**Product**
- A floor-mounted six-axis industrial robot arm for handling parts, driven from a separate cabinet.

**Who needs it, and why**
- Small manufacturers and cell builders who order from our catalogue. They load machines, stack trays and move parts between stations on all sides of the arm.

**What it must do**
- Payload 10 kg; reach 1,400 mm from the base axis to the tool face; mass 100 kg.
- Base: a full turn with no dead sector, at 200 deg/s.
- Shoulder: 140 degrees forward and 70 back. Elbow: 140 up and 70 down. Both at 160 deg/s.
- Wrist: ±240, ±120 and ±300 degrees, at 160, 300 and 300 deg/s.
- Load moments at the wrist: 20 N m on axes 4 and 5, 9 N m on axis 6.
- Repeatability 0.1 mm.

**What it must fit**
- Pedestals with four M16 anchors on a 330 mm circle.
- Grippers to ISO 9409-1-50-4-M6.
- Cabinet supply: 220 V, 4.8 kW at most.
- At the forearm, the user needs one 9-pole D-sub and four 4 mm air lines.

**Surroundings and safety**
- Indoor workshops with dust and oil mist. Leads and hoses mustn't hang where they can snag.
- Every axis holds its load when power fails, and position is kept while the cabinet is off.
- If control fails, the first three axes stop within the arm itself. Customers must be able to repair the damage on site.

**Business**
- 200 a year.
- A mid-priced product: cost counts, but not ahead of accuracy and service.
- We mill, turn, paint and assemble. Our suppliers cover plastics moulding, forging, sheet metal, welding, die, investment and sand casting, extrusion, gears, rubber, printing and electronics.

---

**What the load asks of each axis**

I start with the arm stretched out level. I set the shoulder 200 mm ahead of the base axis, the upper arm at 474, the elbow's rise at 170, the forearm at 632 and the hand at 72. The payload then hangs 1,200 mm from the shoulder and gives 10 × 9.81 × 1.2 = 118 N m. With my estimates for the links (upper arm 18 kg, elbow 14, forearm 8, wrist 2) the shoulder holds about 320 N m standing still, and the elbow about 130.

These figures choose the reducers. The shoulder gets a cycloidal unit rated at 412 N m and the elbow one of 167, both 121 to 1. The shoulder's 1.5 kW motor must give 412/121 = 3.4 N m of its 4.8, and the elbow's 1 kW motor 167/121 = 1.4 of its 3.2, which leaves room for losses. Since the rated torque covers the static load, I leave out a balancing spring and its mass.

**Keeping the middle of the base free**

The base must turn fully while every lead passes through it. A motor on the axis would be simplest, but its 100 mm body would push the leads outside, where they would wrap round the base. So the motor stands 93 mm behind the axis and drives a centre gear around a fixed tube with a 35 mm bore. Gears and a hollow cycloidal reducer make 97 to 1.

Tilt chooses that reducer, not torque. I estimate 1,310 N m of tilt when the shoulder brakes at full reach; the unit allows 1,764. The drive uses 265 of its 490 N m.

A fixed stop would cost a sector as wide as itself. I use a swinging one, which the turret's lug throws over before meeting it, at 181.5 degrees each way. The loaded arm has an inertia of about 49 kg m² and turns at 3.93 rad/s, so a crash carries ½ × 49 × 3.93² = 380 J. The S355 stop is meant to bend at about 21 kN and be replaced: one shoulder screw holds it.

**An upper arm on one side**

Carrying the elbow between two arms would need a second bearing at each joint and would box in the motors. I put one arm on the far side and bolt it straight to both reducers. At the shoulder, six M12 sit at a mean radius of 53 mm. At a friction of 0.15, the peak of 1,029 N m needs 1,029/(6 × 0.053 × 0.15) = 22 kN from each, of the 40 or so that an M12 of class 8.8 gives.

When the arm stands upright, the base's 660 N m peak twists it. At the waist it is 120 wide and 55 deep. As an open tray its torsion constant is (112 × 7³ + 2 × 48 × 8³)/3 = 29,000 mm⁴, and the stress 660,000 × 8/29,000 = 180 MPa in shear: too much for cast aluminium. A 6 mm deck closes the section and brings it to 660,000/(2 × 112 × 48 × 6) = 10 MPa. The deck needs windows at its ends for the core and the harness. There it is 12 thick with ribs between, and I estimate 55 MPa. Over millions of reversals sand-cast A356 bears only about 60 in tension and 35 in shear, so the life of these ends isn't shown. Their fatigue has to be worked out, and the ribs thickened if it falls short.

A steel pin in a polyurethane sleeve stops the shoulder at 156 degrees forward and 80.5 back. Rubber buffers meet a quarter ring on the elbow at 157 up and 82 down.

**Leads through the forearm, motors beside them**

Axis 4 also needs an open middle. Its 400 W motor lies below the axis and drives a hollow strain wave unit through a 2 to 1 belt, 100 to 1 in all. At 25 N m it asks 0.25 N m of a 1.27 N m motor. The harness runs through a 25 mm sleeve and takes up the turn by twisting over 220 mm.

For axis 6, a motor in the wrist is tempting, but a 200 W motor with brake is 97 long and the fork is 74 wide inside. Both wrist motors therefore lie across the forearm, 130 and 210 mm behind the wrist. One belt drives the 80 to 1 unit of axis 5. The other turns a cross shaft and mitre gears to the 50 to 1 unit of axis 6. The price is coupling: when axis 5 moves, the controller must correct axis 6.

The fork's crotch slopes back at 45 degrees. With the hand turned 135 degrees, a tool as wide as the 63 mm flange passes it by 48/√2 − 31.5 = 2.4 mm, less the casting's tolerance. At the 120 asked for, the gap is 22.

**How the pieces are made**

At 200 a year, sand casting suits the hollow housings. Die-casting tools would be spread over too few, and milling from solid would cut most of the block away. The moving castings are A356 in T6. They get 1.5 degrees of draft on most faces, about 2 mm of stock where a seat is milled and, where they need one, a core that can be held and cleaned out. The seats of the reducers and of the three large motors are H7.

The base is ductile iron. It doesn't move, so its mass costs no motor torque, and a corner of its stop pad takes the crash.

Flat metal pieces are cut by laser, with threads tapped afterwards. Caps, shafts and pulleys are turned. The spur gears are 16MnCr5, hobbed and case-hardened. Motors, reducers, bearings, belts and mitre gears are bought; making them at this volume would add risk and no advantage.

**Leads, sealing and service**

The motor leads start at two keyed sockets on the back of the base, with the user's D-sub and air unions beside them. All rise through the tube. Those for the elbow and forearm loop on past shoulder and elbow in corrugated conduit, and are gripped on both sides of each joint they pass. O-rings, lip seals, gaskets and sealant close the joints and covers. A lithium cell in the base keeps the encoders' turn counts. It must be changed with the cabinet on, or the counts are lost. Whoever does so stands within the arm's reach, so the cabinet has a lockable switch that cuts the drives' power and leaves the encoders on.

Assembly goes upwards: tube and swing stop on the base, turret with its reducer, shoulder drive, upper arm, then the elbow built on the bench. The neck goes on next, and the fork follows with its wrist complete. The forearm's harness unplugs under the elbow's rear cover, so the forearm comes off and the axis 4 belt can be changed. That is a long job for one belt, and I accept it to keep the hollow axis.

**Check against the brief**

- Payload 10 kg: met on static torque, about 320 of 412 N m at the shoulder and 130 of 167 at the elbow. A load centred 130 mm beyond the tool face, the wrist's limit, adds 13 N m to each. Axis 4's bearing carries 258 N m of tilt. It sees about 90 standing still, but the shoulder's hardest braking can triple that: the sum is still to be done, and the peak torque cut if it comes out too high. Torque over a work cycle is to be tested.
- Reach 1,400 mm: met. 200 + 474 + √(170² + 632²) + 72 = 1,400.5. An upper arm of 470 would fall 3.5 mm short.
- Mass 100 kg: missed. I estimate 105 kg, and the iron base is the first place to save. It must be cast in A356, at 2.7 g/cm³ for 7.1, with a steel stop pad set into it to take the crash; its new mass, its stiffness and the strength of its stop pad have to be worked out.
- Base turn: met, ±180 degrees before the stop.
- Shoulder and elbow travel: met, each 155 and 80 degrees.
- Wrist travel: met, ±270, ±135 and ±360 degrees. Only the controller limits these axes.
- Speeds: geared for, but the motors' top speeds must be confirmed with their maker. The gearing gives 225 deg/s at the base, 180 on axes 2 to 4 and 360 on axes 5 and 6. Axis 5 is the tightest: 60 rpm × 80 = 4,800 rpm, above its motor's rated 3,000. The first three motors also pass 3,000, at about 3,650, so the heating of these four in long runs is to be tested.
- Wrist moments: met, with 25, 22 and 11 N m rated. The wrist's own weight takes under 1 N m of axis 5.
- Repeatability 0.1 mm: to be tested.
- Anchors, tool flange, D-sub and air lines: met.
- Supply: 220 V, met; 4.8 kW, met by a limit in the controller. All axes at rated torque and full speed give 265 × 3.93 + (412 + 167 + 25) × 3.14 + (22 + 11) × 6.28 = 3.1 kW, which leaves 1.7 for losses. If 80% comes through the gears and 85% through the motors and drives, my guess, they take 3.1/(0.80 × 0.85) − 3.1 = 1.5. At peak the first two alone can take 660 × 3.93 + 1,029 × 3.14 = 5.8 kW, so the controller caps the whole draw at 4.8, which slows hard starts. At rated torque the sum is 3.1 + 1.5 = 4.6 kW, too close to call whether the cap slows the arm there too. The draw at rated and at peak torque is to be tested.
- Dust and oil mist: to be tested.
- Leads that can't snag: missed in part. The long runs are in conduit, but their loops stand outside the arm's caps, by about 245 mm at the shoulder and 165 at the elbow, and short motor leads lie outside too. The loops let the joints turn, but this miss stays open; their life in motion is to be tested. The short leads must get covers: how these are fixed, clear the moving arm and let the motors shed their heat has to be worked out. I know no cheap cure for the loops: does the buyer accept them so far out?
- Holding without power: met. Weight doesn't load the base's upright axis, and its brake holds 8 × 97 = 776 N m. The shoulder's brake holds 8 × 121 = 968 N m against 320, the elbow's 5 × 121 = 605 against 130, and those of the wrist 130, 104 and 65 against 20, 20 and 9.
- Position kept with the cabinet off: met while the cell lasts: about 2,400 mAh at 0.5 mA gives 4,800 hours, or 200 days.
- Stops on the first three axes: fitted, but only the swing stop is sized for its crash. The shoulder's pin and the elbow's buffers must be sized for theirs. What each can take up in a crash is to be tested.
- Repair on site: met for the swing stop, one screw. The shoulder's pin and the elbow's buffers unscrew too; whether the castings and reducers behind all three stay sound is to be tested.
- Mid-range cost: not costed. The castings and bought drives must be priced first.

**To do next**

The model below doesn't have the changes of point 1 yet:
1. Draw the aluminium base and the lead covers. Release waits for both.
2. Get the buyer's answer on the loops, also before release.
3. Do the sums for the deck's fatigue, axis 4's tilt and the shoulder and elbow stops. Release waits for these too.

design.py (build123d, millimetres) builds the pieces and their assembly, and ends with product, the parts list, where each made piece names the folder of its shop programs. Its other words: bodies: what moves as one, the first standing still; joins: how the copies of a body hold; joints: a tree, each at 0 in the pose drawn; stops: copies that meet at the end of a range; couples: gears, screws, belts and cables; followers: pushed along until they touch; cables: drawn only; order: each copy with the way it comes from, and how far; show: about six seconds of the product at work; stands: false if it is held, hung or bolted down; mounted: what a wall, door or bench holds; pushed: stays until it is moved on; yearly: how many are made in a year; spec: the ratings, loads, sizes and flows of such a product; drives: what moves each axis; tools: tool points with their payload; tolerances: datums, sizes and fits that matter, by piece. Part 1 of 5:

FILE: design.py
"""Six-axis industrial robot arm: 10 kg, 1,400 mm reach, about 105 kg. It looks along -x; the upper arm lies on +y."""

import functools
import math
from bisect import bisect
from itertools import accumulate
from typing import NamedTuple

from build123d import *


# ---------------------------------------------------------------- skeleton and pose
SHOULDER_X, SHOULDER_Z = -200, 370  # J2
UPPER_ARM = 474  # J2 to J3
ELBOW_RISE = 170  # J3 to the J4 line
FOREARM = 632  # to the wrist centre
HAND = 72  # wrist centre to the tool face
LEAN = 37
DROOP = 20

PITCH = {3: 0.5, 4: 0.7, 5: 0.8, 6: 1, 8: 1.25, 10: 1.5, 12: 1.75}  # ISO coarse threads
CLEARANCE = {3: 3.4, 4: 4.5, 5: 5.5, 6: 6.6, 8: 9, 10: 11, 12: 13.5, 16: 18}  # ISO 273 medium
CAP_HEAD = {3: (5.5, 2.5), 4: (7, 3), 5: (8.5, 4), 6: (10, 5), 8: (13, 6), 10: (16, 8), 12: (18, 10)}  # ISO 4762 head and key
BUTTON_HEAD = {3: (5.7, 1.65, 2), 4: (7.6, 2.2, 2.5)}  # ISO 7380 head, height and key
DRAFT = 1.5  # of the sand castings
STOCK = 2  # left on cast faces that are machined
LEAD_IN = 0.5  # chamfer at the mouth of a seat
PLAY, GRIP = 0.05, 0.015  # a pilot in its seat (H7/h7), and a bearing on its journal (m5); outer rings slide into their seats (H7)
WASHER = {10: (10.5, 20, 2), 12: (13, 24, 2.5)}  # ISO 7089, 300 HV
ZERO_KEY, ZERO_MARK = (6, 3), 1.5  # at zero a pin goes into two holes at J1 and a key into two slots at J2 and J3, and two marks line up at J4, J5 and J6


# ---------------------------------------------------------------- ways of drawing
def polar(r, degrees):
    return r * math.cos(math.radians(degrees)), r * math.sin(math.radians(degrees))


def ring(diameter, count, start=0):
    return [polar(diameter / 2, start + 360 * k / count) for k in range(count)]


def corners(x, y):
    return [(x, y), (-x, y), (-x, -y), (x, -y)]


def around(centres, points):
    return [(x + u, y + v) for x, y in centres for u, v in points]


def facing(way, x=0, y=0, z=0):
    """The plane through a point that looks along a named axis."""
    normal, across = {"+Z": ((0, 0, 1), (1, 0, 0)), "-Z": ((0, 0, -1), (1, 0, 0)), "+Y": ((0, 1, 0), (1, 0, 0)),
                      "-Y": ((0, -1, 0), (1, 0, 0)), "+X": ((1, 0, 0), (0, 1, 0)), "-X": ((-1, 0, 0), (0, -1, 0))}[way]
    return Plane((x, y, z), x_dir=across, z_dir=normal)


class Holes(NamedTuple):
    """Like holes that go into a face. kind: drilled, through, reamed, tapped, tapped through, recess or seat (a fit, with a lead-in)."""
    face: Plane
    at: list
    d: float
    depth: float
    kind: str = "through"
    fine: float = 0  # pitch, where it isn't coarse
    run_out: float = 3  # of the tap drill past a blind thread, in pitches

    @property
    def pitch(self):
        return self.fine or PITCH[self.d]

    @property
    def drilled(self):
        """Depth of the tap drill."""
        return self.depth + (self.run_out * self.pitch if self.kind == "tapped" else 0)

    def places(self, lift=0):
        """Where the screws of these holes bear, so far above the face."""
        return [self.face.location * Pos(x, y, lift) for x, y in self.at]


class Slot(NamedTuple):
    """A round-ended slot between two points of a face."""
    face: Plane
    start: tuple
    end: tuple
    wide: float
    depth: float

    @property
    def outline(self):
        with BuildSketch() as flat:
            SlotCenterPoint((Vector(self.start) + Vector(self.end)) / 2, self.end, self.wide)
        return flat.sketch


def seat(face, d, depth, at=(0, 0)):
    return Holes(face, [at], d, depth, "seat")


def recess(face, d, depth, at=(0, 0)):
    return Holes(face, [at], d, depth, "recess")


def grease_port(face, depth, at=(0, 0)):
    """For a taper plug M8 x 1. Each grease room has two: one to fill it, and one beyond its gears that lets the old grease out."""
    return Holes(face, [at], 8, depth, "tapped through", 1)


def spun(outline, plane=Plane.XY):
    """A closed outline of (radius, height) revolved about the plane's normal."""
    return Solid.revolve(Face(Wire.make_polygon([plane.from_local_coords((r, 0, z)) for r, z in outline])), 360, Axis(plane.origin, plane.z_dir))


def sink(*groups):
    """Cuts holes into the part that is being built."""
    cuts = []
    for holes in groups:
        r, deep = holes.d / 2, holes.depth
        wall = [(r + LEAD_IN, 0), (r, -LEAD_IN), (r, -deep)] if holes.kind == "seat" else [(r, 0), (r, -deep)]
        if holes.kind == "tapped":
            wall += [(r - holes.pitch / 2, -deep), (r - holes.pitch / 2, -holes.drilled)]
        hole = spun([(0, 0), *wall, (0, wall[-1][1])])
        cuts += [hole.moved(place) for place in holes.places()]
    add(cuts, mode=Mode.SUBTRACT)


def groove(*slots):
    """Cuts slots into the part that is being built."""
    for slot in slots:
        extrude(slot.face * slot.outline, slot.depth, dir=-slot.face.z_dir, mode=Mode.SUBTRACT)


def blend(part, radius, *places):
    """Fillets the edges of the part that is being built which run past these places."""
    fillet([part.edges().sort_by_distance(place)[0] for place in places], radius)


def turned(outline):
    """Adds an outline of (diameter, z), revolved about z, to the part that is being built."""
    add(spun([(d / 2, z) for d, z in outline]))


def drafted(outline, plane, below, above, draft=DRAFT):
    """A flat outline drawn out to both sides of its parting plane, narrowing away from it."""
    face = plane.from_local_coords(outline.face())
    halves = [Solid.extrude_taper(face if face.normal_at().dot(plane.z_dir) * h > 0 else -face, plane.z_dir * h, draft) for h in (-below, above) if h]
    return halves[0].fuse(*halves[1:]).solid() if halves[1:] else halves[0]


def shape(*points, rounded=0):
    """A flat polygon, with its corners rounded."""
    with BuildSketch() as flat:
        Polygon(*points, align=None)
        if rounded:
            fillet(flat.vertices(), rounded)
    return flat.sketch


def panel(x0, x1, y0, y1, rounded=0):
    return shape((x0, y0), (x1, y0), (x1, y1), (x0, y1), rounded=rounded)


def section(a, b, below, above, fullness):
    """A closed curve through a and b, which lie in the parting plane. Fullness: 2 is an ellipse, 6 nearly square."""
    middle, across, edges = (a + b) / 2, (b - a).normalized(), []
    half = (b - a).length / 2
    for high in (above, -below):
        lean = min(math.tan(math.radians(DRAFT + 0.5)) * abs(high), 0.6 * half)
        turns = [k * math.pi / 200 for k in range(201)]
        rise = [math.sin(t) ** (2 / fullness) if 0 < k < 200 else 0 for k, t in enumerate(turns)]
        fine = [((half - lean * r) * math.copysign(abs(math.cos(t)) ** (2 / fullness), math.cos(t)), high * r) for t, r in zip(turns, rise)]
        run = [0, *accumulate(math.dist(p, q) for p, q in zip(fine, fine[1:]))]
        spots = [(i := bisect(run, s := run[-1] * k / 12) - 1, (s - run[i]) / (run[i + 1] - run[i])) for k in range(1, 12)]
        points = [fine[0], *([p + (q - p) * t for p, q in zip(fine[i], fine[i + 1])] for i, t in spots), fine[-1]]
        ways = [(across * -lean + Vector(0, 0, way * high)).normalized() * (run[-1] / 12) for way in (1, -1)]
        edges.append(Edge.make_spline([middle + across * u + Vector(0, 0, v) for u, v in points], ways, parameters=list(range(13)), scale=False))
    return Wire(edges)


def evenly(rows, count):
    """Rows at even steps, on curves through the given ones that never overshoot them."""
    steps = [max(math.dist(a[:2], b[:2]), math.dist(a[2:4], b[2:4])) for a, b in zip(rows, rows[1:])]
    rates = [[(v - u) / h for u, v in zip(a, b)] for a, b, h in zip(rows, rows[1:], steps)]
    slopes = [rates[0], *([2 * p * q / (p + q) if p * q > 0 else 0 for p, q in zip(a, b)] for a, b in zip(rates, rates[1:])), rates[-1]]
    out = []
    for i in range(count):
        s, k = i * sum(steps) / (count - 1), 0
        while k < len(steps) - 1 and s > steps[k]:
            s, k = s - steps[k], k + 1
        t, h = s / steps[k], steps[k]
        out.append([(1 + 2 * t) * (1 - t) ** 2 * a + t * (1 - t) ** 2 * h * p + t * t * (3 - 2 * t) * b + t * t * (t - 1) * h * q
                    for a, b, p, q in zip(rows[k], rows[k + 1], slopes[k], slopes[k + 1])])
    return out


def flowing(rows, parting, count=18, wall=0):
    """A smooth body through rows of (x, y, x, y, below, above, fullness): two points in the parting plane, and the heights on its two sides. With wall, the room inside."""
    wires = []
    for ax, ay, bx, by, below, above, fullness in evenly(rows, count):
        a, b = Vector(ax, ay), Vector(bx, by)
        inward = (b - a).normalized() * wall
        wires.append(parting.from_local_coords(section(a + inward, b - inward, below - wall, above - wall, fullness)))
    return Solid.make_loft(wires)


SIDE = facing("-Y")  # parting plane of the turret, elbow, forearm and wrist: x to the right, z up


# ---------------------------------------------------------------- bought drives, to their catalogue sizes
class Motor(NamedTuple):
    frame: float
    body: float  # length of the square body
    length: float  # with the encoder cap
    cap: float
    pilot: float
    circle: float
    screw: int
    flange: float
    shaft: float
    reach: float  # of the shaft
    key: float
    shoulder: float  # where the shaft's seat begins
    end_thread: int
    pilot_long: float = 3


MOTOR_1500 = Motor(100, 122, 155, 68, 95, 115, 8, 13, 19, 40, 6, 8, 5, 5)
MOTOR_1000 = Motor(90, 108, 143, 66, 80, 100, 6, 11, 19, 35, 6, 8, 4, 5)
MOTOR_400 = Motor(60, 96, 114, 44, 50, 70, 4, 6, 11, 15.5, 4, 6, 4)  # both 60 frames are the short, high-inertia type, with the shaft cut to order
MOTOR_200 = Motor(60, 79, 97, 44, 50, 70, 4, 6, 11, 15.5, 4, 6, 4)
MOTOR_CORD, MOTOR_RECESS = 1.5, (2, 1.15)  # the O-ring round a motor's pilot, and the width and depth of its recess in the casting
KEYWAY = {4: 1.8, 6: 2.8}  # DIN 6885 depth in the hub


def motor_seat(face, m, depth):
    """The recess of a motor's O-ring, and under it the seat of its pilot."""
    wide, deep = MOTOR_RECESS
    return recess(face, m.pilot + 2 * wide, deep), seat(face.offset(-deep), m.pilot, depth - deep)


class Cycloidal(NamedTuple):
    """A two-stage cycloidal reducer; z = 0 is the seat of its flange, and the output looks up."""
    outer: float
    flange: float
    pilot: float
    sunk: float  # length of the pilot
    nose: float
    nose_top: float
    circle: float
    screw: int
    carrier: float
    top: float  # output face
    bolt: int
    rows: float  # the output's two rows of three bolts: from the axis, and their pitch
    row_pitch: float
    module: float
    gears: float  # underside of the crank gears


J2_UNIT = Cycloidal(190, 22, 160, 19, 160, 48, 175, 8, 135, 56, 12, 47, 30, 1, 44)  # size 40
J3_UNIT = Cycloidal(145, 14, 124, 12, 122, 38, 133, 6, 105, 48, 10, 32, 22, 0.8, 30)  # size 20; its crank gears lie under the output flange, clear of the O-ring
CASE_SCREWS = 16
INPUT_TEETH, CRANK_TEETH, RING_PINS = 18, 54, 40  # 1 + 40 x 54 / 18 = 121
CRANK_GEAR = 9  # face width
OUTPUT_PILOT = 7


def bolt_rows(unit):
    return [(k * unit.row_pitch, side * unit.rows) for side in (1, -1) for k in (side, 0, -side)]


# J1: hollow cycloidal reducer of size 50, whose bearings carry a tilting moment of 1,764 N m; heights above the floor
J1_SEAT, J1_CASE_LOW, J1_FLANGE_LOW, J1_CASE_SEAT, J1_CASE_TOP, J1_CARRIER_TOP = 136, 146, 173, 184, 193, 195
J1_BODY, J1_OUTER, J1_PILOT, J1_CARRIER, J1_CARRIER_NECK, J1_BORE = 194, 222, 182, 148, 140, 44
J1_CASE_RING, J1_CARRIER_RING = ring(208, CASE_SCREWS, 180 / CASE_SCREWS), ring(122, 12, 15)
J1_SEAL_Z = J1_CASE_SEAT + 4
J1_DRAIN, J1_DRAIN_TURN = (52, 6), 120  # the grease outlet in the carrier's face: radius and bore
J1_PINS, J1_CRANK_TEETH, SUN_TEETH, SUN_MODULE = 52, 37, 68, 1
WHEEL_TEETH, PINION_TEETH, WHEEL_MODULE = 143, 43, SUN_MODULE
J1_MOTOR_X = WHEEL_MODULE * (WHEEL_TEETH + PINION_TEETH) / 2
J1_BEARING, J1_RELIEF = (50, 65, 7), (61, 2)  # the relief keeps each seat's shoulder off the inner ring
J1_SEAL = (40, 52, 7)
TUBE_D, TUBE_BORE, TUBE_FLANGE, TUBE_TOP = 40, 35, 62, 258

# J4: hollow strain wave unit of size 25, whose bearing carries a tilting moment of 258 N m; z = 0 is the seat of its flange
J4_OUTER, J4_FLANGE, J4_BODY, J4_SUNK, J4_BODY_TOP, J4_TOP, J4_OUTPUT = 110, 9, 90, 27.5, 18, 21, 76
J4_BORE, J4_HOLLOW_SHAFT, J4_INPUT, J4_INPUT_END = 29, 35, 42, 37
J4_CASE_RING, J4_OUTPUT_RING, J4_INPUT_RING = ring(102, 12, 15), ring(57, 12, 15), ring(35.5, 6)


class Flat(NamedTuple):
    """A flat strain wave unit; z = 0 is the back of its case."""
    outer: float
    long: float  # of the case at that diameter
    nose: float
    nose_top: float
    top: float  # output face
    output: float
    wave: tuple  # the wave generator: across, from, to
    case_ring: list
    output_ring: list
    screw: int  # of the output
    boss: float = 0  # length of the input bearings' boss


J5_UNIT = Flat(70, 19, 58, 26.5, 29, 50, (49, 5, 14), ring(64, 8), ring(30, 8, 22.5), 4)  # size 20, its case tapped from behind
J6_UNIT = Flat(62, 16.5, 49.5, 23.5, 26, 46, (41, 5, 13), ring(56, 6, 30), ring(40, 8, 22.5), 3, 11.5)  # size 17
FLAT_BOSS = 36


class Clip(NamedTuple):
    """A rubber-lined P-clip."""
    d: float
    wide: float
    screw: int
    aside: float  # from the screw to the cables
    high: float  # from the foot to the cables


BASE_CLIP, NECK_CLIP, CLIP_FOOT = Clip(35, 15, 6, 27, 20.5), Clip(18, 12, 5, 18, 12), 2
CONDUIT_D, CONDUIT_BORE, GASKET, GASKET_GAP = 34.5, 29, 1, 0.8  # corrugated conduit of size 29, which the harness fills to 40%; flat gaskets, free and squeezed

# HTD 5M belts and their pulleys
BELT_PITCH, BELT_WIDTH, BELT_LAND, BELT_BACK = 5, 9, 0.57, 1.17
BELT_TOOTH = [(0.7, 1.9), (1.5, 0.9), (1.55, 0)]  # half a tooth: along the belt, depth
PULLEY_TEETH, J4_PULLEY_TEETH = 16, 32
GROOVE, GROOVE_DEPTH = 3.3, 2.2
BELT_LINE = 14.25  # from a motor's face
J4_CENTRES, J5_CENTRES, J6_CENTRES = 48.31, 130, 210  # belts of 220, 340 and 500


# ---------------------------------------------------------------- base
FOOT_REACH, FOOT_WIDTH, FOOT_TOP, FOOT_POCKET, FOOT_POCKET_FROM = 187, 62, 16, 38, 143
FEET = (45, 135, 225, 315)
BASE_PARTING = 14.5
SKIRT_R, SKIRT_BLEND, SKIRT_TOP, SKIRT_TOE = 128, 40, 92, 177
BASE_R, BASE_TOP, BASE_NECK_R, BASE_NECK_TOP = 97, 134, 80, 144
BASE_WALL, DECK_UNDER = 9, 116
BOX_END, BOX_HALF, BOX_UNDER, BOX_TOP = 231, 66, 13, 131
BOX_ROOM = (54, 27, 121)  # half width, floor and ceiling
STOP_PAD = (190, 228, 47, 153)  # from, to, half width, top
STOP_PIVOT, STOP_FLOOR, STOP_GAP = 218, 144, 32
ZERO_PAD, ZERO_PAD_TOP, ZERO_PIN = (70, 118, -63, -48), 141, (111, -56)
HATCH_X, HATCH_Z, HATCH_Y, HATCH, HATCH_WINDOW = 178, 84, 68, (92, 74), (72, 54)  # battery hatch

ANCHORS = Holes(facing("+Z", z=FOOT_TOP - 2), ring(330, 4, 45), CLEARANCE[16], FOOT_TOP - 2)
ANCHOR_SEATS = Holes(facing("+Z", z=FOOT_TOP), ANCHORS.at, 30, 2, "recess")
CARRIER_SEAT = seat(facing("+Z", z=BASE_NECK_TOP), J1_CARRIER, BASE_NECK_TOP - J1_SEAT)
TUBE_SEAT = seat(facing("+Z", z=J1_SEAT), TUBE_FLANGE, 9)
TUBE_WAY = recess(TUBE_SEAT.face.offset(-TUBE_SEAT.depth), TUBE_BORE + 3, J1_SEAT - TUBE_SEAT.depth - DECK_UNDER)
TUBE_SCREWS = Holes(TUBE_WAY.face, ring(53, 4, 45), 4, TUBE_WAY.depth, "tapped through")
CARRIER_BOLTS = Holes(facing("+Z", z=J1_SEAT), J1_CARRIER_RING, CLEARANCE[8], J1_SEAT - DECK_UNDER)
DECK_FACE = recess(facing("-Z", z=DECK_UNDER - STOCK - 1), J1_CARRIER - 6, STOCK + 1)
PIVOT_SEAT = Holes(facing("+Z", z=STOP_FLOOR), [(STOP_PIVOT, 0)], 12, 9, "seat")  # the pivot's shoulder, not its thread, takes the blow
STOP_THREAD = Holes(PIVOT_SEAT.face.offset(-PIVOT_SEAT.depth), PIVOT_SEAT.at, 10, STOP_FLOOR - PIVOT_SEAT.depth - BOX_ROOM[2], "tapped through")
PLATE_SCREWS = Holes(facing("+X", BOX_END, 0, (BOX_ROOM[1] + BOX_ROOM[2]) / 2), corners(59, 42), 4, 9, "tapped")
HATCH_SCREWS = Holes(facing("+Y", HATCH_X, HATCH_Y, HATCH_Z), corners(41, 31), 4, 8, "tapped")
HARNESS_LOW = 71.5  # where the harness runs forward
BASE_CLIP_THREAD = Holes(facing("-Z", 92, BASE_CLIP.aside, HARNESS_LOW + BASE_CLIP.high), [(0, 0)], BASE_CLIP.screw, 12, "tapped")
EARTH_THREAD = Holes(facing("-Z", z=DECK_UNDER), [(38.5, 0)], 4, 7, "tapped")
HATCH_FACE = panel(-54, 76, -46, 39, 10.5)
BASE_ZERO = Holes(facing("+Z", z=ZERO_PAD_TOP), [ZERO_PIN], 6, 8, "reamed")
BASE_DOWELS = Holes(facing("-Z"), ring(260, 2, 45), 8, 10, "reamed")  # they place the robot on its plate
DRAIN_Z = 126  # the old grease of J1 leaves under the reducer, by a passage in the deck
DRAIN_SEAL = recess(facing("+Z", z=J1_SEAT), 12.2, 1.5, polar(J1_DRAIN[0], J1_DRAIN_TURN))
DRAIN_WAY = DRAIN_SEAL._replace(d=J1_DRAIN[1], depth=J1_SEAT - DRAIN_Z)
DRAIN_PORT = Holes(Plane((*polar(BASE_R, J1_DRAIN_TURN), DRAIN_Z), z_dir=(*polar(1, J1_DRAIN_TURN), 0)), [(0, 0)], 8, 11, "tapped", 1, BASE_R - J1_DRAIN[0] - 3)


@functools.cache
def base_body():
    """The base as cast, before it is cored."""
    parting = Plane.XY.offset(BASE_PARTING)
    with BuildSketch() as plan:
        Circle(SKIRT_R)
        for turn in FEET[:2]:
            Rectangle(2 * FOOT_REACH, FOOT_WIDTH, rotation=turn)
        fillet([v for v in plan.vertices() if math.hypot(v.X, v.Y) < SKIRT_R + 1], SKIRT_BLEND)
        fillet([v for v in plan.vertices() if math.hypot(v.X, v.Y) > FOOT_REACH], 6)
    pocket = drafted(panel(FOOT_POCKET_FROM, FOOT_REACH + 20, -FOOT_POCKET / 2, FOOT_POCKET / 2, 4), Plane.XY.offset(FOOT_TOP), 0, SKIRT_TOP, -2)
    with BuildPart() as base:
        add(drafted(plan.sketch, parting, BASE_PARTING + STOCK, SKIRT_TOP - BASE_PARTING + 1))
        add(spun([(0, -STOCK), (FOOT_REACH + 10, -STOCK), (FOOT_REACH + 10, FOOT_TOP), (SKIRT_TOE, FOOT_TOP), (BASE_R, SKIRT_TOP), (0, SKIRT_TOP)]), mode=Mode.INTERSECT)
        add([pocket.rotate(Axis.Z, turn) for turn in FEET], mode=Mode.SUBTRACT)
        add(spun([(0, SKIRT_TOP), (BASE_R, SKIRT_TOP), (BASE_R - 1.2, BASE_TOP), (BASE_NECK_R, BASE_TOP), (BASE_NECK_R - 0.4, BASE_NECK_TOP + STOCK), (0, BASE_NECK_TOP + STOCK)]))
        add(drafted(panel(40, BOX_END + STOCK + 3, -BOX_HALF, BOX_HALF, 6), parting, BASE_PARTING - BOX_UNDER, BOX_TOP - BASE_PARTING, 1.2))
        add(drafted(panel(STOP_PAD[0], STOP_PAD[1] + 1, -STOP_PAD[2], STOP_PAD[2], 3), Plane.XY.offset(BOX_TOP), 0, STOP_PAD[3] - BOX_TOP))
        add(drafted(panel(HATCH_X - HATCH[0] / 2 - 3, HATCH_X + HATCH[0] / 2 + 3, 50, HATCH_Y + STOCK + 2.5, 4), parting, BASE_PARTING - BOX_UNDER, HATCH_Z + HATCH[1] / 2 + 2 - BASE_PARTING, 1.2))
        blend(base, 3, (-BASE_NECK_R, 0, BASE_TOP))
        add(drafted(panel(*ZERO_PAD, 3), Plane.XY.offset(BOX_TOP), 0, ZERO_PAD_TOP + STOCK - BOX_TOP))
    return base.part


@functools.cache
def base_room():
    """The bell under the deck, open below, and the box, open behind."""
    half, floor, ceiling = BOX_ROOM
    bell, boss = SKIRT_R - BASE_WALL - 2, DECK_FACE.d / 2
    with BuildPart() as room:
        add(spun([(0, -20), (bell, -20), (bell, 56), (BASE_R - BASE_WALL - 1, 85), (BASE_R - BASE_WALL - 1, ceiling - 4), (BASE_R - BASE_WALL - 5, ceiling + 1),
                  (boss + 4, ceiling + 1), (boss - 1, DECK_UNDER - STOCK), (0, DECK_UNDER - STOCK)]))
        add(extrude(facing("+X", 72) * panel(-half, half, floor, ceiling, 10), BOX_END - 42, mode=Mode.PRIVATE))
        add(spun([(0, 0), (8, 0), (9, -32), (0, -32)], BASE_CLIP_THREAD.face), mode=Mode.SUBTRACT)
        add(spun([(0, -5), (9, -5), (9, -42), (0, -42)], DRAIN_PORT.face), mode=Mode.SUBTRACT)
    return room.part


def make_base():
    with BuildPart() as base:
        add(base_body())
        add(base_room(), mode=Mode.SUBTRACT)
        split(bisect_by=Plane.XY, keep=Keep.TOP)
        sink(recess(CARRIER_SEAT.face.offset(STOCK), 2 * BASE_NECK_R + 4, STOCK), DECK_FACE)
        split(bisect_by=facing("+X", BOX_END), keep=Keep.BOTTOM)
        with Locations((sum(STOP_PAD[:2]) / 2, 0, STOP_FLOOR)):  # slot that the swing stop turns in
            Box(60, 2 * STOP_GAP, 20, align=(Align.CENTER, Align.CENTER, Align.MIN), mode=Mode.SUBTRACT)
        extrude(BASE_ZERO.face * panel(*ZERO_PAD), STOCK + 1, mode=Mode.SUBTRACT)
        extrude(HATCH_SCREWS.face * HATCH_FACE, 8, mode=Mode.SUBTRACT)
        with BuildSketch(HATCH_SCREWS.face):
            RectangleRounded(*HATCH_WINDOW, 7)
        extrude(amount=BOX_ROOM[0] - HATCH_Y - 1, mode=Mode.SUBTRACT)
        sink(ANCHOR_SEATS, ANCHORS, CARRIER_SEAT, TUBE_SEAT, TUBE_WAY, TUBE_SCREWS, CARRIER_BOLTS, PIVOT_SEAT, STOP_THREAD, PLATE_SCREWS, HATCH_SCREWS, BASE_CLIP_THREAD, EARTH_THREAD,
             BASE_ZERO, BASE_DOWELS, DRAIN_SEAL, DRAIN_WAY, DRAIN_PORT)
    return base.part


# ---------------------------------------------------------------- turret
TABLE_R, TABLE_UNDER, TABLE_TOP, TABLE_WEB = 150, 172, 204, 10
TABLE_HUB = J1_OUTER / 2 + 2  # the ring that the reducer's flange lies on
DRUM_R, DRUM_TOP = 98, 268
BARREL_R, BARREL_NEAR, BARREL_FAR = 117, -33, 54
DISH_R, DISH_FLOOR_R = 99, 86
J2_MOTOR_Y, J2_SEAT_Y = -16, 24
SLOPE = 40.5  # the web's back, from the level: its normal
WEB_BACK, WEB_FAR, WEB_FLARE, WEB_WALL = 44, 52, (260, -78), 8
ARCH_R, ARCH_AT = 36, -67
J1_MOTOR_Z, J1_PAD, TOWER_R, TOWER_TOP = 277, 52, 54, 263
LUG = (-178, -141, 148, 20)  # front, back, bottom, half width
LUG_BUFFER, LUG_CHEEK, LUG_WEDGE_TOP = (-158, 16.5, 158), 36, 176  # the lug's foot is a wedge, whose cheeks lie square to the thrown swing stop
LUG_BLOCK = 55  # half width of the block that fills the table's groove behind the lug
STOP_BOSS = (-238, -202, 226, 51)  # front, back, bottom, far side
STOP_LEDGE = (376.5, 26)  # where the stop pin of J2 lands at the back: height and near side
STUB_X, STUB_Z, STUB_Y, STUB_BORE = -26, 292, 55, 37
STUB_WIDE, STUB_HIGH = 62, 44  # its flange
LEAD_OUT_X, LEAD_OUT_Z = 4, 328  # boss that the leads of J1 leave by
GLAND, GLAND_PITCH, GLAND_FACE = 25, 1.5, 36  # cable glands M25 x 1.5 seal and grip the leads of J1 and J2
GLAND_CORE = (20, 6)  # the boss of the J1 gland is cored from the web: across, and what is left to drill through
J1_UPPER_BEARING = 236

J2_PLANE = facing("-Y", SHOULDER_X, 0, SHOULDER_Z)
CASE_SEAT = seat(facing("-Z", z=J1_CASE_SEAT), J1_PILOT, J1_CASE_TOP - J1_CASE_SEAT + 1)
CASE_THREADS = Holes(CASE_SEAT.face, J1_CASE_RING, 6, 12.5, "tapped", run_out=1.5)
WHEEL_BEARING_SEAT = seat(facing("-Z", z=J1_UPPER_BEARING), J1_BEARING[1], J1_BEARING[2])
WHEEL_BEARING_RELIEF = recess(WHEEL_BEARING_SEAT.face.offset(-J1_BEARING[2]), *J1_RELIEF)
TUBE_SEAL_SEAT = seat(WHEEL_BEARING_RELIEF.face.offset(-WHEEL_BEARING_RELIEF.depth), J1_SEAL[1], J1_SEAL[2] + LEAD_IN)
TUBE_CLEAR = recess(TUBE_SEAL_SEAT.face.offset(-TUBE_SEAL_SEAT.depth), TUBE_D + 3, DRUM_TOP - TUBE_SEAL_SEAT.face.origin.Z - TUBE_SEAL_SEAT.depth)
J1_MOTOR_SEAL, J1_MOTOR_SEAT = motor_seat(facing("+Z", J1_MOTOR_X, 0, J1_MOTOR_Z), MOTOR_1500, MOTOR_1500.pilot_long + 1)
J1_MOTOR_FACE = panel(-J1_PAD - 2, J1_PAD + 3, -J1_PAD - 2, J1_PAD + 2, 8.5)
PINION_WAY = recess(J1_MOTOR_SEAT.face.offset(-J1_MOTOR_SEAT.depth), 52, 12)
J1_MOTOR_THREADS = Holes(J1_MOTOR_SEAL.face, ring(MOTOR_1500.circle, 4, 45), 8, 15, "tapped")
LEAD_OUT = Holes(facing("+Z", LEAD_OUT_X, 0, LEAD_OUT_Z), [(0, 0)], GLAND, 12, "tapped", GLAND_PITCH, 25)
J2_LEAD_OUT = Holes(facing("-Y", -76, BARREL_NEAR + 1.5, 366), [(0, 0)], GLAND, WEB_WALL + 4, "tapped through", GLAND_PITCH)
LEAD_OUT_FACE, J2_LEAD_OUT_FACE = recess(LEAD_OUT.face.offset(14), GLAND_FACE + 2, 14), recess(J2_LEAD_OUT.face.offset(2 * STOCK), GLAND_FACE, 2 * STOCK)
SHROUD = recess(facing("+Y", SHOULDER_X, BARREL_FAR, SHOULDER_Z), J2_UNIT.outer + 4, BARREL_FAR - J2_SEAT_Y)
J2_CASE_SEAT = seat(SHROUD.face.offset(-SHROUD.depth), J2_UNIT.pilot, J2_UNIT.sunk + 1)
J2_CASE_THREADS = Holes(J2_CASE_SEAT.face, ring(J2_UNIT.circle, CASE_SCREWS), 8, 20, "tapped")
J2_MOTOR_WALL = J2_SEAT_Y - J2_CASE_SEAT.depth - J2_MOTOR_Y
J2_MOTOR_SEAL, J2_MOTOR_SEAT = motor_seat(J2_PLANE.offset(-J2_MOTOR_Y), MOTOR_1500, J2_MOTOR_WALL)
J2_MOTOR_THREADS = Holes(J2_MOTOR_SEAL.face, ring(MOTOR_1500.circle, 4, 45), 8, 14, "tapped", run_out=2)  # they stay blind: the grease lies behind them
J2_PORT = grease_port(J2_MOTOR_SEAL.face, J2_MOTOR_WALL, (60, -26))
J1_PORT = grease_port(Plane((*polar(DRUM_R, 55), 246), z_dir=(*polar(1, 55), 0)), 12)
TURRET_PORT = recess(facing("+Y", STUB_X, STUB_Y, STUB_Z), STUB_BORE, STUB_Y - WEB_FAR + WEB_WALL + 1)
STUB_SCREWS = corners(26, 11)
STUB_FACE = panel(-STUB_WIDE / 2 - 4, STUB_WIDE / 2 + 4, -STUB_HIGH / 2 - 4, STUB_HIGH / 2 + 1, 5.5)
TURRET_STUB_THREADS = Holes(TURRET_PORT.face, STUB_SCREWS, 4, TURRET_PORT.depth, "tapped through")
LUG_THREADS = [Holes(Plane((LUG_BUFFER[0], side * LUG_BUFFER[1], LUG_BUFFER[2]), z_dir=(*polar(1, side * (90 + LUG_CHEEK)), 0)), [(0, 0)], 6, 10, "tapped") for side in (-1, 1)]
BRACKET_THREADS = Holes(SIDE.offset(LUG[3]), [(-163, 196), (-165, 186)], 4, 9, "tapped")
LIFTING_THREADS = Holes(facing("-Z", z=TABLE_TOP - TABLE_WEB - 2), corners(64, 110), 8, TABLE_WEB + 2, "tapped through")  # for the transport eyes, and for the mill's plate
RIM_THREADS = [Holes(Plane((*polar(TABLE_R, turn), 185), z_dir=(*polar(1, turn), 0)), [(0, 0)], 5, 13, "tapped through") for turn in (247.5, 292.5)]  # for the user's fittings
TURRET_ZERO = Holes(LIFTING_THREADS.face, [(ZERO_PIN[0], -ZERO_PIN[1])], BASE_ZERO.d, LIFTING_THREADS.depth, "reamed")
TURRET_KEY = Slot(SHROUD.face, (4 - SHROUD.d / 2, 0), (-BARREL_R - 4, 0), *ZERO_KEY)
LEDGE_CUT = 10  # the ledge is milled, so that the stop pin lands past the range of J2 and before the arm reaches the conduit stub
LEDGE_FACE = Slot(SHROUD.face, *[(BARREL_R + run, SHOULDER_Z - STOP_LEDGE[0] - LEDGE_CUT / 2) for run in (8, 38)], LEDGE_CUT, BARREL_FAR - STOP_LEDGE[1] - 1)


def dish(shift):
    """All that lies on the near side of the turret's cheek: flat round the motor, and flaring toward the drum."""
    reach, flare = WEB_FLARE
    with BuildPart() as air:
        with BuildSketch(Plane((SHOULDER_X, shift, SHOULDER_Z))):
            with BuildLine():
                Line((0, BARREL_NEAR), (BARREL_R + 4, BARREL_NEAR))
                TangentArc((BARREL_R + 4, BARREL_NEAR), (reach + 70, flare - 42), tangent=(1, 0))
                Polyline((reach + 70, flare - 42), (0, flare - 42), (0, BARREL_NEAR))
            make_face()
        revolve(axis=Axis((SHOULDER_X, 0, SHOULDER_Z), (0, 1, 0)))
    return air.part


def on_shoulder(r, degrees):
    x, z = polar(r, degrees)
    return SHOULDER_X + x, SHOULDER_Z + z


def slope_at(x, inset=0):
    """Height of the web's back."""
    nx, nz = polar(1, SLOPE)
    return SHOULDER_Z + (BARREL_R - inset - (x - SHOULDER_X) * nx) / nz


def wedge(low, high):
    """The room between two heights, with the draft that level faces need on both sides of the parting."""
    return drafted(panel(-TABLE_R - 20, TABLE_R + 20, low, high), SIDE, TABLE_R + 5, TABLE_R + 5, 1.2)


@functools.cache
def turret_body():
    """The turret as cast, before it is cored."""
    arch = on_shoulder(BARREL_R + ARCH_R, ARCH_AT)
    throat, foot = (arch[0] + ARCH_R, arch[1]), TABLE_TOP - 8
    with BuildSketch() as cheek:
        with BuildLine():
            ThreePointArc(on_shoulder(BARREL_R, SLOPE), on_shoulder(BARREL_R, 180), on_shoulder(BARREL_R, ARCH_AT))
            RadiusArc(on_shoulder(BARREL_R, ARCH_AT), throat, ARCH_R)
            Polyline(throat, (throat[0], foot), (WEB_BACK, foot), (WEB_BACK, slope_at(WEB_BACK)), on_shoulder(BARREL_R, SLOPE))
        make_face()
    with BuildPart() as head:
        add(drafted(cheek.sketch, SIDE, WEB_FAR, 95))
        add(dish(0), mode=Mode.SUBTRACT)
        outline = [e for e in head.edges() if e.center().Z > foot + 4 and e.center().X < WEB_BACK - 4 and abs(e.tangent_at(0.5).Y) < 0.6 and abs(e.center().Y) > 20]
        fillet([e for e in outline if e.center().Y < 0 and e.geom_type != GeomType.LINE or e.center().Y < -34], 9)
        fillet([e for e in head.faces().sort_by(Axis.Y)[-1].edges() if e.center().Z > foot + 4 and e.center().X < WEB_BACK - 4], 6)
    with BuildPart() as table:
        add(spun([(0, TABLE_UNDER - 4), (TABLE_R, TABLE_UNDER - 4), (TABLE_R, TABLE_UNDER + 12), (TABLE_R - 2, TABLE_TOP + 1), (0, TABLE_TOP + 1)]))
        add(wedge(TABLE_UNDER - STOCK, TABLE_TOP), mode=Mode.INTERSECT)
    with BuildPart() as drum:
        with Locations((0, 0, foot)):
            Cylinder(DRUM_R, DRUM_TOP - foot + 2, align=(Align.CENTER, Align.CENTER, Align.MIN))
        add(wedge(foot - 5, DRUM_TOP + 1), mode=Mode.INTERSECT)
        fillet([e for e in drum.edges() if e.center().Z > DRUM_TOP - 3 and e.geom_type != GeomType.LINE], 7)
    with BuildPart() as pad:
        extrude(Plane.XY.offset(foot) * panel(J1_MOTOR_X - J1_PAD, J1_MOTOR_X + J1_PAD + 3, -J1_PAD, J1_PAD, 9), J1_MOTOR_Z + 5 - foot)
        add(drafted(panel(0, J1_MOTOR_X + J1_PAD + 1.5, TOWER_TOP - 9, J1_MOTOR_Z + STOCK + 1.3), SIDE, J1_PAD + 1, J1_PAD + 1), mode=Mode.INTERSECT)
        add(spun([(0, foot), (TOWER_R, foot), (TOWER_R, TOWER_TOP - 5), (TOWER_R - 7, TOWER_TOP), (0, TOWER_TOP)], facing("+Z", J1_MOTOR_X)))
    with BuildSketch() as lug:
        Polygon((LUG[0], LUG_WEDGE_TOP - 4.5), (LUG[1] - 3, LUG_WEDGE_TOP - 4.5), (LUG[1] - 3, TABLE_TOP - 1), (LUG[0], TABLE_TOP - 1), align=None)
        fillet(lug.vertices().group_by(Axis.X)[0].sort_by(Axis.Y)[-1], 20)
    flank = [*(tuple(Vector(LUG_BUFFER[:2]) + Vector(polar(run, LUG_CHEEK)))[:2] for run in (-22, 13)), (LUG[1], LUG[3])]
    with BuildPart() as toe:
        extrude(Plane.XY.offset(LUG[2] - 1) * shape((LUG[0] + 0.5, 0), *[(x, -y) for x, y in flank], (LUG[1] + 1, 0), *flank[::-1]), LUG_WEDGE_TOP - LUG[2] + 2)
        add(Pos(LUG_BUFFER[0], 0, 0) * wedge(LUG[2], LUG_WEDGE_TOP), mode=Mode.INTERSECT)
    cast_ledge = STOP_LEDGE[0] + STOCK + 1
    with BuildSketch() as ledge:
        Polygon((SHOULDER_X + 70, cast_ledge), (-30, cast_ledge), (-30, SHOULDER_Z + BARREL_R), (SHOULDER_X + 70, SHOULDER_Z + BARREL_R), align=None)
        with Locations((SHOULDER_X, SHOULDER_Z)):
            Circle(BARREL_R + 1, mode=Mode.SUBTRACT)
    with BuildPart() as turret:
        add([table.part, drum.part])
        add(pad.part)
        add(head.part)
        add(drafted(ledge.sketch, SIDE.offset(-STOP_LEDGE[1]), BARREL_FAR - STOP_LEDGE[1], 0, -DRAFT), mode=Mode.SUBTRACT)
        add(drafted(lug.sketch, SIDE, LUG[3], LUG[3]))
        add(toe.part)
        add(drafted(shape((STOP_BOSS[0], STOP_BOSS[2]), (STOP_BOSS[1], STOP_BOSS[2]), (STOP_BOSS[1] + 4, 266), (STOP_BOSS[0] - 4, 266), rounded=5), SIDE, STOP_BOSS[3], 6))
        add(spun([(0, WEB_FAR - 8), (BARREL_R - 6, WEB_FAR - 8), (BARREL_R - 6.5, BARREL_FAR + STOCK), (0, BARREL_FAR + STOCK)], facing("+Y", SHOULDER_X, 0, SHOULDER_Z)))
        add(drafted(panel(STUB_X - STUB_WIDE / 2 - 1, STUB_X + STUB_WIDE / 2 + 1, DRUM_TOP - 4, STUB_Z + STUB_HIGH / 2 + 1, 7), SIDE.offset(6 - WEB_FAR), STUB_Y + STOCK - WEB_FAR + 6, 0))
        add(spun([(0, LEAD_OUT_Z - 46), (GLAND_FACE / 2, LEAD_OUT_Z - 46), (GLAND_FACE / 2, LEAD_OUT_Z + STOCK), (0, LEAD_OUT_Z + STOCK + 2)], facing("+Z", LEAD_OUT_X)))
        add(spun([(0, -J2_MOTOR_Y + STOCK), (DISH_FLOOR_R - 1, -J2_MOTOR_Y + STOCK), (DISH_R - 4, -J2_MOTOR_Y + 7), (DISH_R, -BARREL_NEAR + 1), (0, -BARREL_NEAR + 1)], J2_PLANE), mode=Mode.SUBTRACT)
        add(spun([(0, J2_SEAT_Y - J2_CASE_SEAT.depth + STOCK), (J2_UNIT.pilot / 2 - STOCK - 0.7, J2_SEAT_Y - J2_CASE_SEAT.depth + STOCK), (J2_UNIT.pilot / 2 - STOCK, J2_SEAT_Y + STOCK),
                  (SHROUD.d / 2 - STOCK - 1, J2_SEAT_Y + STOCK), (SHROUD.d / 2 - STOCK, BARREL_FAR + STOCK), (0, BARREL_FAR + STOCK)], facing("+Y", SHOULDER_X, 0, SHOULDER_Z)), mode=Mode.SUBTRACT)
        blend(turret, 4, (*polar(DRUM_R, 203), (TABLE_TOP + DRUM_TOP) / 2))  # web to drum
    return turret.part


@functools.cache
def turret_room():
    """The groove under the table, the gear chamber, and the hollow web that the cables rise into."""
    low, face, roof, under = TABLE_UNDER - STOCK, J1_CASE_SEAT - STOCK, DRUM_TOP - 11, TABLE_TOP - TABLE_WEB - 2
    with BuildSketch() as web:
        Polygon((-100, DRUM_TOP), (WEB_BACK - 20, DRUM_TOP), (WEB_BACK - 20, slope_at(WEB_BACK - 20, WEB_WALL + 2)), (-100, slope_at(-100, WEB_WALL + 2)), align=None)
        with Locations((SHOULDER_X, SHOULDER_Z)):
            Circle(SHROUD.d / 2 + 12, mode=Mode.SUBTRACT)
    with BuildPart() as hollow:
        extrude(SIDE.offset(WEB_WALL - WEB_FAR) * web.sketch, 125)
        add(dish(WEB_WALL + 3), mode=Mode.SUBTRACT)
        extrude(SIDE.offset(WEB_WALL - STOP_LEDGE[1]) * panel(-120, 0, STOP_LEDGE[0] - 12, SHOULDER_Z + BARREL_R), -WEB_FAR, mode=Mode.SUBTRACT)
    with BuildPart() as block:
        turned([(2 * TABLE_HUB - 2, under + 1), (2 * TABLE_HUB - 2, face + 1), (2 * TABLE_HUB + 5, face + 1), (2 * TABLE_HUB + 7, low + 2), (2 * TABLE_R, low + 2), (2 * TABLE_R, under + 1)])
        extrude(Plane.XY.offset(low) * panel(-TABLE_R, 0, -LUG_BLOCK, LUG_BLOCK), TABLE_TOP - low, mode=Mode.INTERSECT)
    with BuildPart() as room:
        add(spun([(0, low - 8), (TABLE_R - 11, low - 8), (TABLE_R - 11, under - 4), (TABLE_R - 15, under), (TABLE_HUB + 5, under), (TABLE_HUB + 1, under - 4), (TABLE_HUB, face),
                  (J1_PILOT / 2 - STOCK, face), (J1_PILOT / 2 - STOCK, J1_CASE_TOP - 2), (DRUM_R - 14, TABLE_TOP - 6), (DRUM_R - 14, TABLE_TOP + 4), (DRUM_R - 10, TABLE_TOP + 16),
                  (DRUM_R - 10, roof - 5), (DRUM_R - 15, roof), (46, roof), (40, J1_UPPER_BEARING - STOCK), (TUBE_D / 2 - 1, J1_UPPER_BEARING - STOCK), (TUBE_D / 2 - 1, DRUM_TOP + 2), (0, DRUM_TOP + 2)]))
        add(spun([(0, TABLE_TOP), (34, TABLE_TOP), (38, TABLE_TOP + 4), (38, roof), (34, roof + 4), (0, roof + 4)], facing("+Z", J1_MOTOR_X)))
        add(hollow.part)
        add(spun([(0, -LEAD_OUT.drilled + 3), (GLAND_CORE[0] / 2, -LEAD_OUT.drilled + 3), (GLAND_CORE[0] / 2, -GLAND_CORE[1]), (0, -GLAND_CORE[1])], LEAD_OUT.face))
        add(block.part, mode=Mode.SUBTRACT)
        inner = [place for place in J1_MOTOR_THREADS.places(roof - J1_MOTOR_Z) if place.position.X < J1_MOTOR_X]
        add([spun([(0, -5), (7, -5), (10, 1), (0, 1)], Plane(place)) for place in inner], mode=Mode.SUBTRACT)  # bosses that keep these threads out of the grease
    return room.part


def make_turret():
    with BuildPart() as turret:
        add(turret_body())
        add(turret_room(), mode=Mode.SUBTRACT)
        sink(recess(CASE_SEAT.face.offset(STOCK + 1), 2 * TABLE_HUB + 2, STOCK + 1), recess(WHEEL_BEARING_SEAT.face.offset(STOCK + 1), 86, STOCK + 1),
             recess(SHROUD.face.offset(STOCK), 2 * BARREL_R, STOCK), recess(J2_MOTOR_SEAL.face.offset(STOCK + 1), 2 * DISH_FLOOR_R, STOCK + 1), LEAD_OUT_FACE, J2_LEAD_OUT_FACE)
        for face, outline in ((J1_MOTOR_SEAL.face, J1_MOTOR_FACE), (TURRET_PORT.face, STUB_FACE)):
            extrude(face * outline, 5, mode=Mode.SUBTRACT)
        sink(CASE_SEAT, CASE_THREADS, WHEEL_BEARING_SEAT, WHEEL_BEARING_RELIEF, TUBE_SEAL_SEAT, TUBE_CLEAR, J1_MOTOR_SEAL, J1_MOTOR_SEAT, PINION_WAY, J1_MOTOR_THREADS, LEAD_OUT, J2_LEAD_OUT,
             SHROUD, J2_CASE_SEAT, J2_CASE_THREADS, J2_MOTOR_SEAL, J2_MOTOR_SEAT, J2_MOTOR_THREADS, TURRET_PORT, TURRET_STUB_THREADS, *LUG_THREADS, BRACKET_THREADS, LIFTING_THREADS, *RIM_THREADS,
             J1_PORT, J2_PORT, TURRET_ZERO)
        groove(TURRET_KEY, LEDGE_FACE)
    return turret.part


# ---------------------------------------------------------------- upper arm: x from J2 to J3, y toward its back, z as the robot's y
ARM_INNER, ARM_TRACK, ARM_PARTING, ARM_RIM, ARM_FLOOR, ARM_WALL = 62, 78, 90, 117, 7, 8  # the elbow's lug passes over the track
ARM_EDGES = [  # x, front, back, inner face
    (0, -88, 88, ARM_INNER), (40, -83, 85, ARM_INNER), (80, -71, 82, ARM_INNER), (120, -59, 79, ARM_INNER), (160, -50, 78, ARM_INNER), (225, -45, 76, ARM_INNER), (285, -44, 75, ARM_INNER),
    (320, -46, 74, 64), (350, -50, 73, 70), (384, -58, 72, ARM_TRACK), (444, -73, 72, ARM_TRACK), (UPPER_ARM, -74, 74, ARM_TRACK)]
ARM_DECK, ARM_DECK_THICK, ARM_END_THICK = (180, 310), 6, 12  # a deck closes the beam from hub to hub: where it is thin, under the cover, and its two thicknesses
ARM_WINDOWS = [  # corners and their radius; the harness goes in and out by the large ones
    ([(80, 62), (99, 18), (ARM_DECK[0], 18), (ARM_DECK[0], 60)], 17), ([(88, -54), (123, -22), (158, -19), (158, -37)], 7), ([(97, -24), (115, -8), (115, 5), (97, 10)], 5),
    ([(412, 58), (ARM_DECK[1], 58), (ARM_DECK[1], 18), (390, 18)], 17), ([(404, -47), (352, -9), (329, -9), (329, -33)], 9), ([(391, -20), (391, 12), (360, 3)], 6)]
SHOULDER_HUB = [(100, 56), (102, ARM_PARTING), (100, 104), (94, ARM_RIM + STOCK)]  # radius, z
ELBOW_HUB = [(71, 61), (71.5, ARM_TRACK - 0.5), (82, ARM_TRACK - 0.5), (82.5, ARM_PARTING), (82, 105), (79, ARM_RIM + STOCK)]
J3_MOTOR_Y, J3_SEAT_Y = 12, 40
STOP_PIN_X, STOP_PIN_FOOT, STOP_PIN_BOSS = 136, 32, 38  # the stop of J2 stands in the fork of the shoulder's ribs
RIB, RIB_LOW, RIB_ROUND = 12, 97, 3  # the harness passes over the low ribs, whose edges are rounded
RIB_FORKS = [((STOP_PIN_X, 0), (ARM_DECK[0], 2), (80, -46), (76, 58)), ((352, 2), (ARM_DECK[1], 2), (412, -42), (414, 52))]  # fork, and the ends of its stem, front and back branch
ARM_COVER_X, ARM_COVER_THICK = (150, 243, 336), 2
HARNESS_Y, SADDLE_X, SADDLE_HALF, SADDLE_THICK = 37.5, (204, 282), 26, 12
HARNESS_Z = ARM_RIM - ARM_DECK_THICK - CONDUIT_D / 2
ELBOW_BAR, ELBOW_BAR_ENDS, ELBOW_BAR_FACE = (68, 118), (182, 150), 61  # the bar under the elbow, the stop of J3: its radii, and its front and back end about J3
ELBOW_BUFFER, ELBOW_BAR_ROOT = (80.5, 69), ARM_TRACK + ARM_FLOOR - 1  # radius, z
CAP_TOP, CAP_SUNK = 122, 3
ELBOW_TAB = (90, 7, 80, 112)  # the small tab at the end of the elbow's hub: reach, half width, from, to

def arm_edge(x, side, inset=0):
    """The front (0) or back (1) edge of the arm, at its widest."""
    (x0, *a), (x1, *b) = next(pair for pair in zip(ARM_EDGES, ARM_EDGES[1:]) if pair[1][0] >= x)
    return x, round(a[side] + (b[side] - a[side]) * (x - x0) / (x1 - x0) + (inset, -inset)[side])


def bar_end(turn, side):
    """The drafted face of the elbow's bar that a buffer stands on."""
    inset = (ELBOW_BAR_ROOT - ELBOW_BUFFER[1]) * math.tan(math.radians(DRAFT))
    return Plane(Pos(UPPER_ARM, 0) * Rot(0, 0, turn) * Pos(ELBOW_BUFFER[0], -side * inset, ELBOW_BUFFER[1]) * Rot(-side * (90 + DRAFT), 0, 0))


ARM_COVER_THREADS = Holes(facing("+Z", z=ARM_RIM), [arm_edge(x, side, 9) for side in (0, 1) for x in (180, 243, 306)], 4, 9, "tapped")
SADDLE_SCREWS = [(side * (SADDLE_HALF - 4.5), 0) for side in (1, -1)]
SADDLE_WELLS = Holes(ARM_COVER_THREADS.face, [(x, HARNESS_Y + u) for x in SADDLE_X for u, _ in SADDLE_SCREWS], 8.5, 2.5, "recess")
SADDLE_HOLES = Holes(SADDLE_WELLS.face.offset(-SADDLE_WELLS.depth), SADDLE_WELLS.at, CLEARANCE[4], ARM_DECK_THICK - SADDLE_WELLS.depth)
ARM_EARTH = Holes(facing("+Z", 350, -23, 97), [(0, 0)], 4, 7, "tapped")
ARM_EARTH_SEAT = recess(ARM_EARTH.face.offset(STOCK), 16, STOCK)
STOP_PIN_BORE = seat(facing("-Z", STOP_PIN_X, 0, ARM_INNER - 1), 24, 36)
STOP_PIN_SEAT = recess(STOP_PIN_BORE.face.offset(STOCK), STOP_PIN_FOOT + 8, STOCK)
STOP_PIN_WELL = recess(facing("+Z", STOP_PIN_X, 0, ARM_RIM), 15, 13)
STOP_PIN_HOLE = Holes(STOP_PIN_WELL.face.offset(-STOP_PIN_WELL.depth), [(0, 0)], CLEARANCE[8], ARM_RIM - STOP_PIN_WELL.depth - STOP_PIN_BORE.depth - ARM_INNER + 1)
BAR_THREADS = [Holes(bar_end(turn, side), [(0, 0)], 4, 10, "tapped") for turn, side in zip(ELBOW_BAR_ENDS, (1, -1))]
FIXTURE_HOLES = Holes(facing("+Z", z=ARM_PARTING), [(146, 46), (140, -30), (336, 42), (366, -31)], CLEARANCE[6], ARM_PARTING - ARM_INNER)  # the arm is screwed to the mill's plate through them


class Hub(NamedTuple):
    """What is cut into each end of the upper arm. Flange sealant on the carrier's face keeps the grease from the bolts."""
    nose: Holes
    pilot: Holes
    grease: Holes
    bolts: Holes
    cap: Holes
    screws: Holes  # of the cap
    plug: Holes
    wells: list  # of the bolts' heads
    key: Slot


def arm_hub(x, unit, seat_y, outline, cap_d, screws, zero):
    """screws: the cap's two rows of three, from the axis, and their pitch. zero: the side of the key's slot."""
    out, (r, inner), (_, washer, thick) = seat_y + unit.top, outline[0], WASHER[unit.bolt]
    nose = recess(facing("-Z", x, 0, inner), unit.nose + 4, out - OUTPUT_PILOT - inner)
    cap = seat(facing("+Z", x, 0, ARM_RIM), cap_d, CAP_SUNK)
    floor, plate, well, rows = cap.face.offset(-CAP_SUNK), ARM_RIM - CAP_SUNK - out, unit.bolt + thick + 0.5, bolt_rows(unit)
    return Hub(nose, seat(nose.face.offset(-nose.depth), unit.carrier, OUTPUT_PILOT), recess(facing("-Z", x, 0, out), 24, plate - 12), Holes(floor.offset(-well), rows, CLEARANCE[unit.bolt], plate - well), cap,
               Holes(floor, [(side * screws[0], k * screws[1]) for side in (1, -1) for k in (-side, 0, side)], 5, 11, "tapped"), grease_port(floor, 12),
               [Slot(floor, rows[k], rows[k + 2], washer + 2, well) for k in (0, 3)], Slot(nose.face, (0, -zero * (nose.d / 2 - 4)), (0, -zero * (r + 4)), *ZERO_KEY))


J2_HUB = arm_hub(0, J2_UNIT, J2_SEAT_Y, SHOULDER_HUB, 140, (42, 25), -1)
J3_HUB = arm_hub(UPPER_ARM, J3_UNIT, J3_SEAT_Y, ELBOW_HUB, 104, (30, 16), 1)


@functools.cache
def arm_room():
    """The box between the hubs, with its ribs, and the windows in its deck."""
    top, floor = ARM_RIM + 4, Plane.XY.offset(ARM_INNER + 4)
    thin, thick, (start, end) = ARM_RIM - ARM_DECK_THICK, ARM_RIM - ARM_END_THICK, ARM_DECK
    with BuildPart() as deck:
        extrude(SIDE * shape((0, thick), (start - 14, thick), (start - 2, thin), (end + 2, thin), (end + 14, thick), (UPPER_ARM, thick), (UPPER_ARM, top + 20), (0, top + 20)), 100, both=True)
        for points, radius in ARM_WINDOWS:
            extrude(Plane.XY.offset(thick - 1) * shape(*points, rounded=radius), top - thick + 1, dir=(0, 0, 1), mode=Mode.SUBTRACT)
    with BuildPart() as room:
        add(flowing([(x, front + ARM_WALL + 1, x, back - ARM_WALL - 1, top - inner - ARM_FLOOR, 10, 6) for x, front, back, inner in ARM_EDGES[1:-1]], Plane.XY.offset(top), 26))
        for x, hub in ((0, SHOULDER_HUB), (UPPER_ARM, ELBOW_HUB)):
            add(spun([(0, ARM_INNER), (hub[-1][0] + 2, ARM_INNER), (hub[-1][0] - 1, ARM_RIM + 20), (0, ARM_RIM + 20)], facing("+Z", x)), mode=Mode.SUBTRACT)
        add(deck.part, mode=Mode.SUBTRACT)
        for fork, *ends in RIB_FORKS:
            for end, high in zip(ends, (ARM_RIM, ARM_RIM, RIB_LOW)):
                rib = drafted(Slot(floor, fork, end, RIB, 0).outline, floor, 0, high - floor.origin.Z)
                add(rib.fillet(RIB_ROUND, rib.edges().group_by(Axis.Z)[-1]) if high == RIB_LOW else rib, mode=Mode.SUBTRACT)
        bosses = [(at, 6.5, ARM_RIM - 16, ARM_RIM) for at in ARM_COVER_THREADS.at]
        bosses += [(RIB_FORKS[0][0], STOP_PIN_BOSS / 2, ARM_INNER, ARM_RIM), (RIB_FORKS[1][0], RIB / 2 + 2, ARM_INNER, ARM_RIM), (tuple(ARM_EARTH.face.origin)[:2], 6.5, ARM_INNER, ARM_EARTH_SEAT.face.origin.Z)]
        add([spun([(0, low), (r + (high - low) / 40, low), (r, high), (0, high)], facing("+Z", *at)) for at, r, low, high in bosses], mode=Mode.SUBTRACT)
    return room.part


@functools.cache
def arm_body():
    """The upper arm as cast, before it is cored: a curved beam between two hubs."""
    bar = [polar(r, turn) for turn, radii in zip(ELBOW_BAR_ENDS, (ELBOW_BAR, ELBOW_BAR[::-1])) for r in radii]
    tab, half, low, high = ELBOW_TAB
    with BuildPart() as arm:
        add(flowing([(x, front, x, back, ARM_PARTING - inner, 42, 4.5) for x, front, back, inner in ARM_EDGES], Plane.XY.offset(ARM_PARTING), 30))
        with Locations((UPPER_ARM / 2, 0, ARM_RIM + STOCK)):
            Box(UPPER_ARM + 20, 200, 30, align=(Align.CENTER, Align.CENTER, Align.MIN), mode=Mode.SUBTRACT)
        for x, hub in ((0, SHOULDER_HUB), (UPPER_ARM, ELBOW_HUB)):
            with BuildSketch(Plane.XZ.shift_origin((x, 0, 0))):
                with BuildLine():
                    Polyline(hub[-1], (0, hub[-1][1]), (0, hub[0][1] - STOCK), (hub[0][0], hub[0][1] - STOCK), *hub[1:-2])
                    ThreePointArc(*hub[-3:])
                make_face()
            revolve(axis=Axis((x, 0, 0), (0, 0, 1)))
        add(drafted(panel(UPPER_ARM + ELBOW_HUB[0][0], UPPER_ARM + tab, -half, half, 3), Plane.XY.offset(ARM_PARTING), ARM_PARTING - low, high - ARM_PARTING))
        add(drafted(shape(*bar[::-1], rounded=3), facing("+Z", UPPER_ARM, 0, ELBOW_BAR_ROOT), ELBOW_BAR_ROOT - ELBOW_BAR_FACE, 0))
        add(spun([(0, STOCK), (STOP_PIN_FOOT / 2 + 2, STOCK), (STOP_PIN_FOOT / 2 + 3, -5), (0, -5)], STOP_PIN_BORE.face))
        add(spun([(0, STOCK), (STOP_PIN_BORE.d / 2 - STOCK, STOCK), (STOP_PIN_BORE.d / 2 - STOCK - 1, 10 - STOP_PIN_BORE.depth), (0, 10 - STOP_PIN_BORE.depth)], STOP_PIN_BORE.face), mode=Mode.SUBTRACT)
        for hub in (J2_HUB, J3_HUB):
            deep = hub.nose.depth - STOCK
            add(spun([(0, STOCK), (hub.nose.d / 2 - STOCK, STOCK), (hub.nose.d / 2 - STOCK - 1, -deep), (hub.pilot.d / 2 - STOCK, -deep),
                      (hub.pilot.d / 2 - STOCK - 0.5, -deep - OUTPUT_PILOT), (0, -deep - OUTPUT_PILOT)], hub.nose.face), mode=Mode.SUBTRACT)
            add(spun([(0, STOCK), (hub.cap.d / 2 - STOCK, STOCK), (hub.cap.d / 2 - STOCK - 0.5, STOCK - hub.cap.depth), (0, STOCK - hub.cap.depth)], hub.cap.face), mode=Mode.SUBTRACT)
    return arm.part


def make_upper_arm():
    with BuildPart() as arm:
        add(arm_body())
        add(arm_room(), mode=Mode.SUBTRACT)
        split(bisect_by=Plane.XY.offset(ARM_RIM), keep=Keep.BOTTOM)
        for hub, (r, _) in ((J2_HUB, SHOULDER_HUB[0]), (J3_HUB, ELBOW_HUB[0])):
            sink(recess(hub.nose.face.offset(STOCK), 2 * r + 4, STOCK), hub.nose, hub.pilot, hub.grease, hub.bolts, hub.cap, hub.screws, hub.plug)
            groove(*hub.wells, hub.key)
        sink(STOP_PIN_SEAT, STOP_PIN_BORE, STOP_PIN_WELL, STOP_PIN_HOLE, ARM_COVER_THREADS, SADDLE_WELLS, SADDLE_HOLES, ARM_EARTH_SEAT, ARM_EARTH, *BAR_THREADS, FIXTURE_HOLES)
    return arm.part
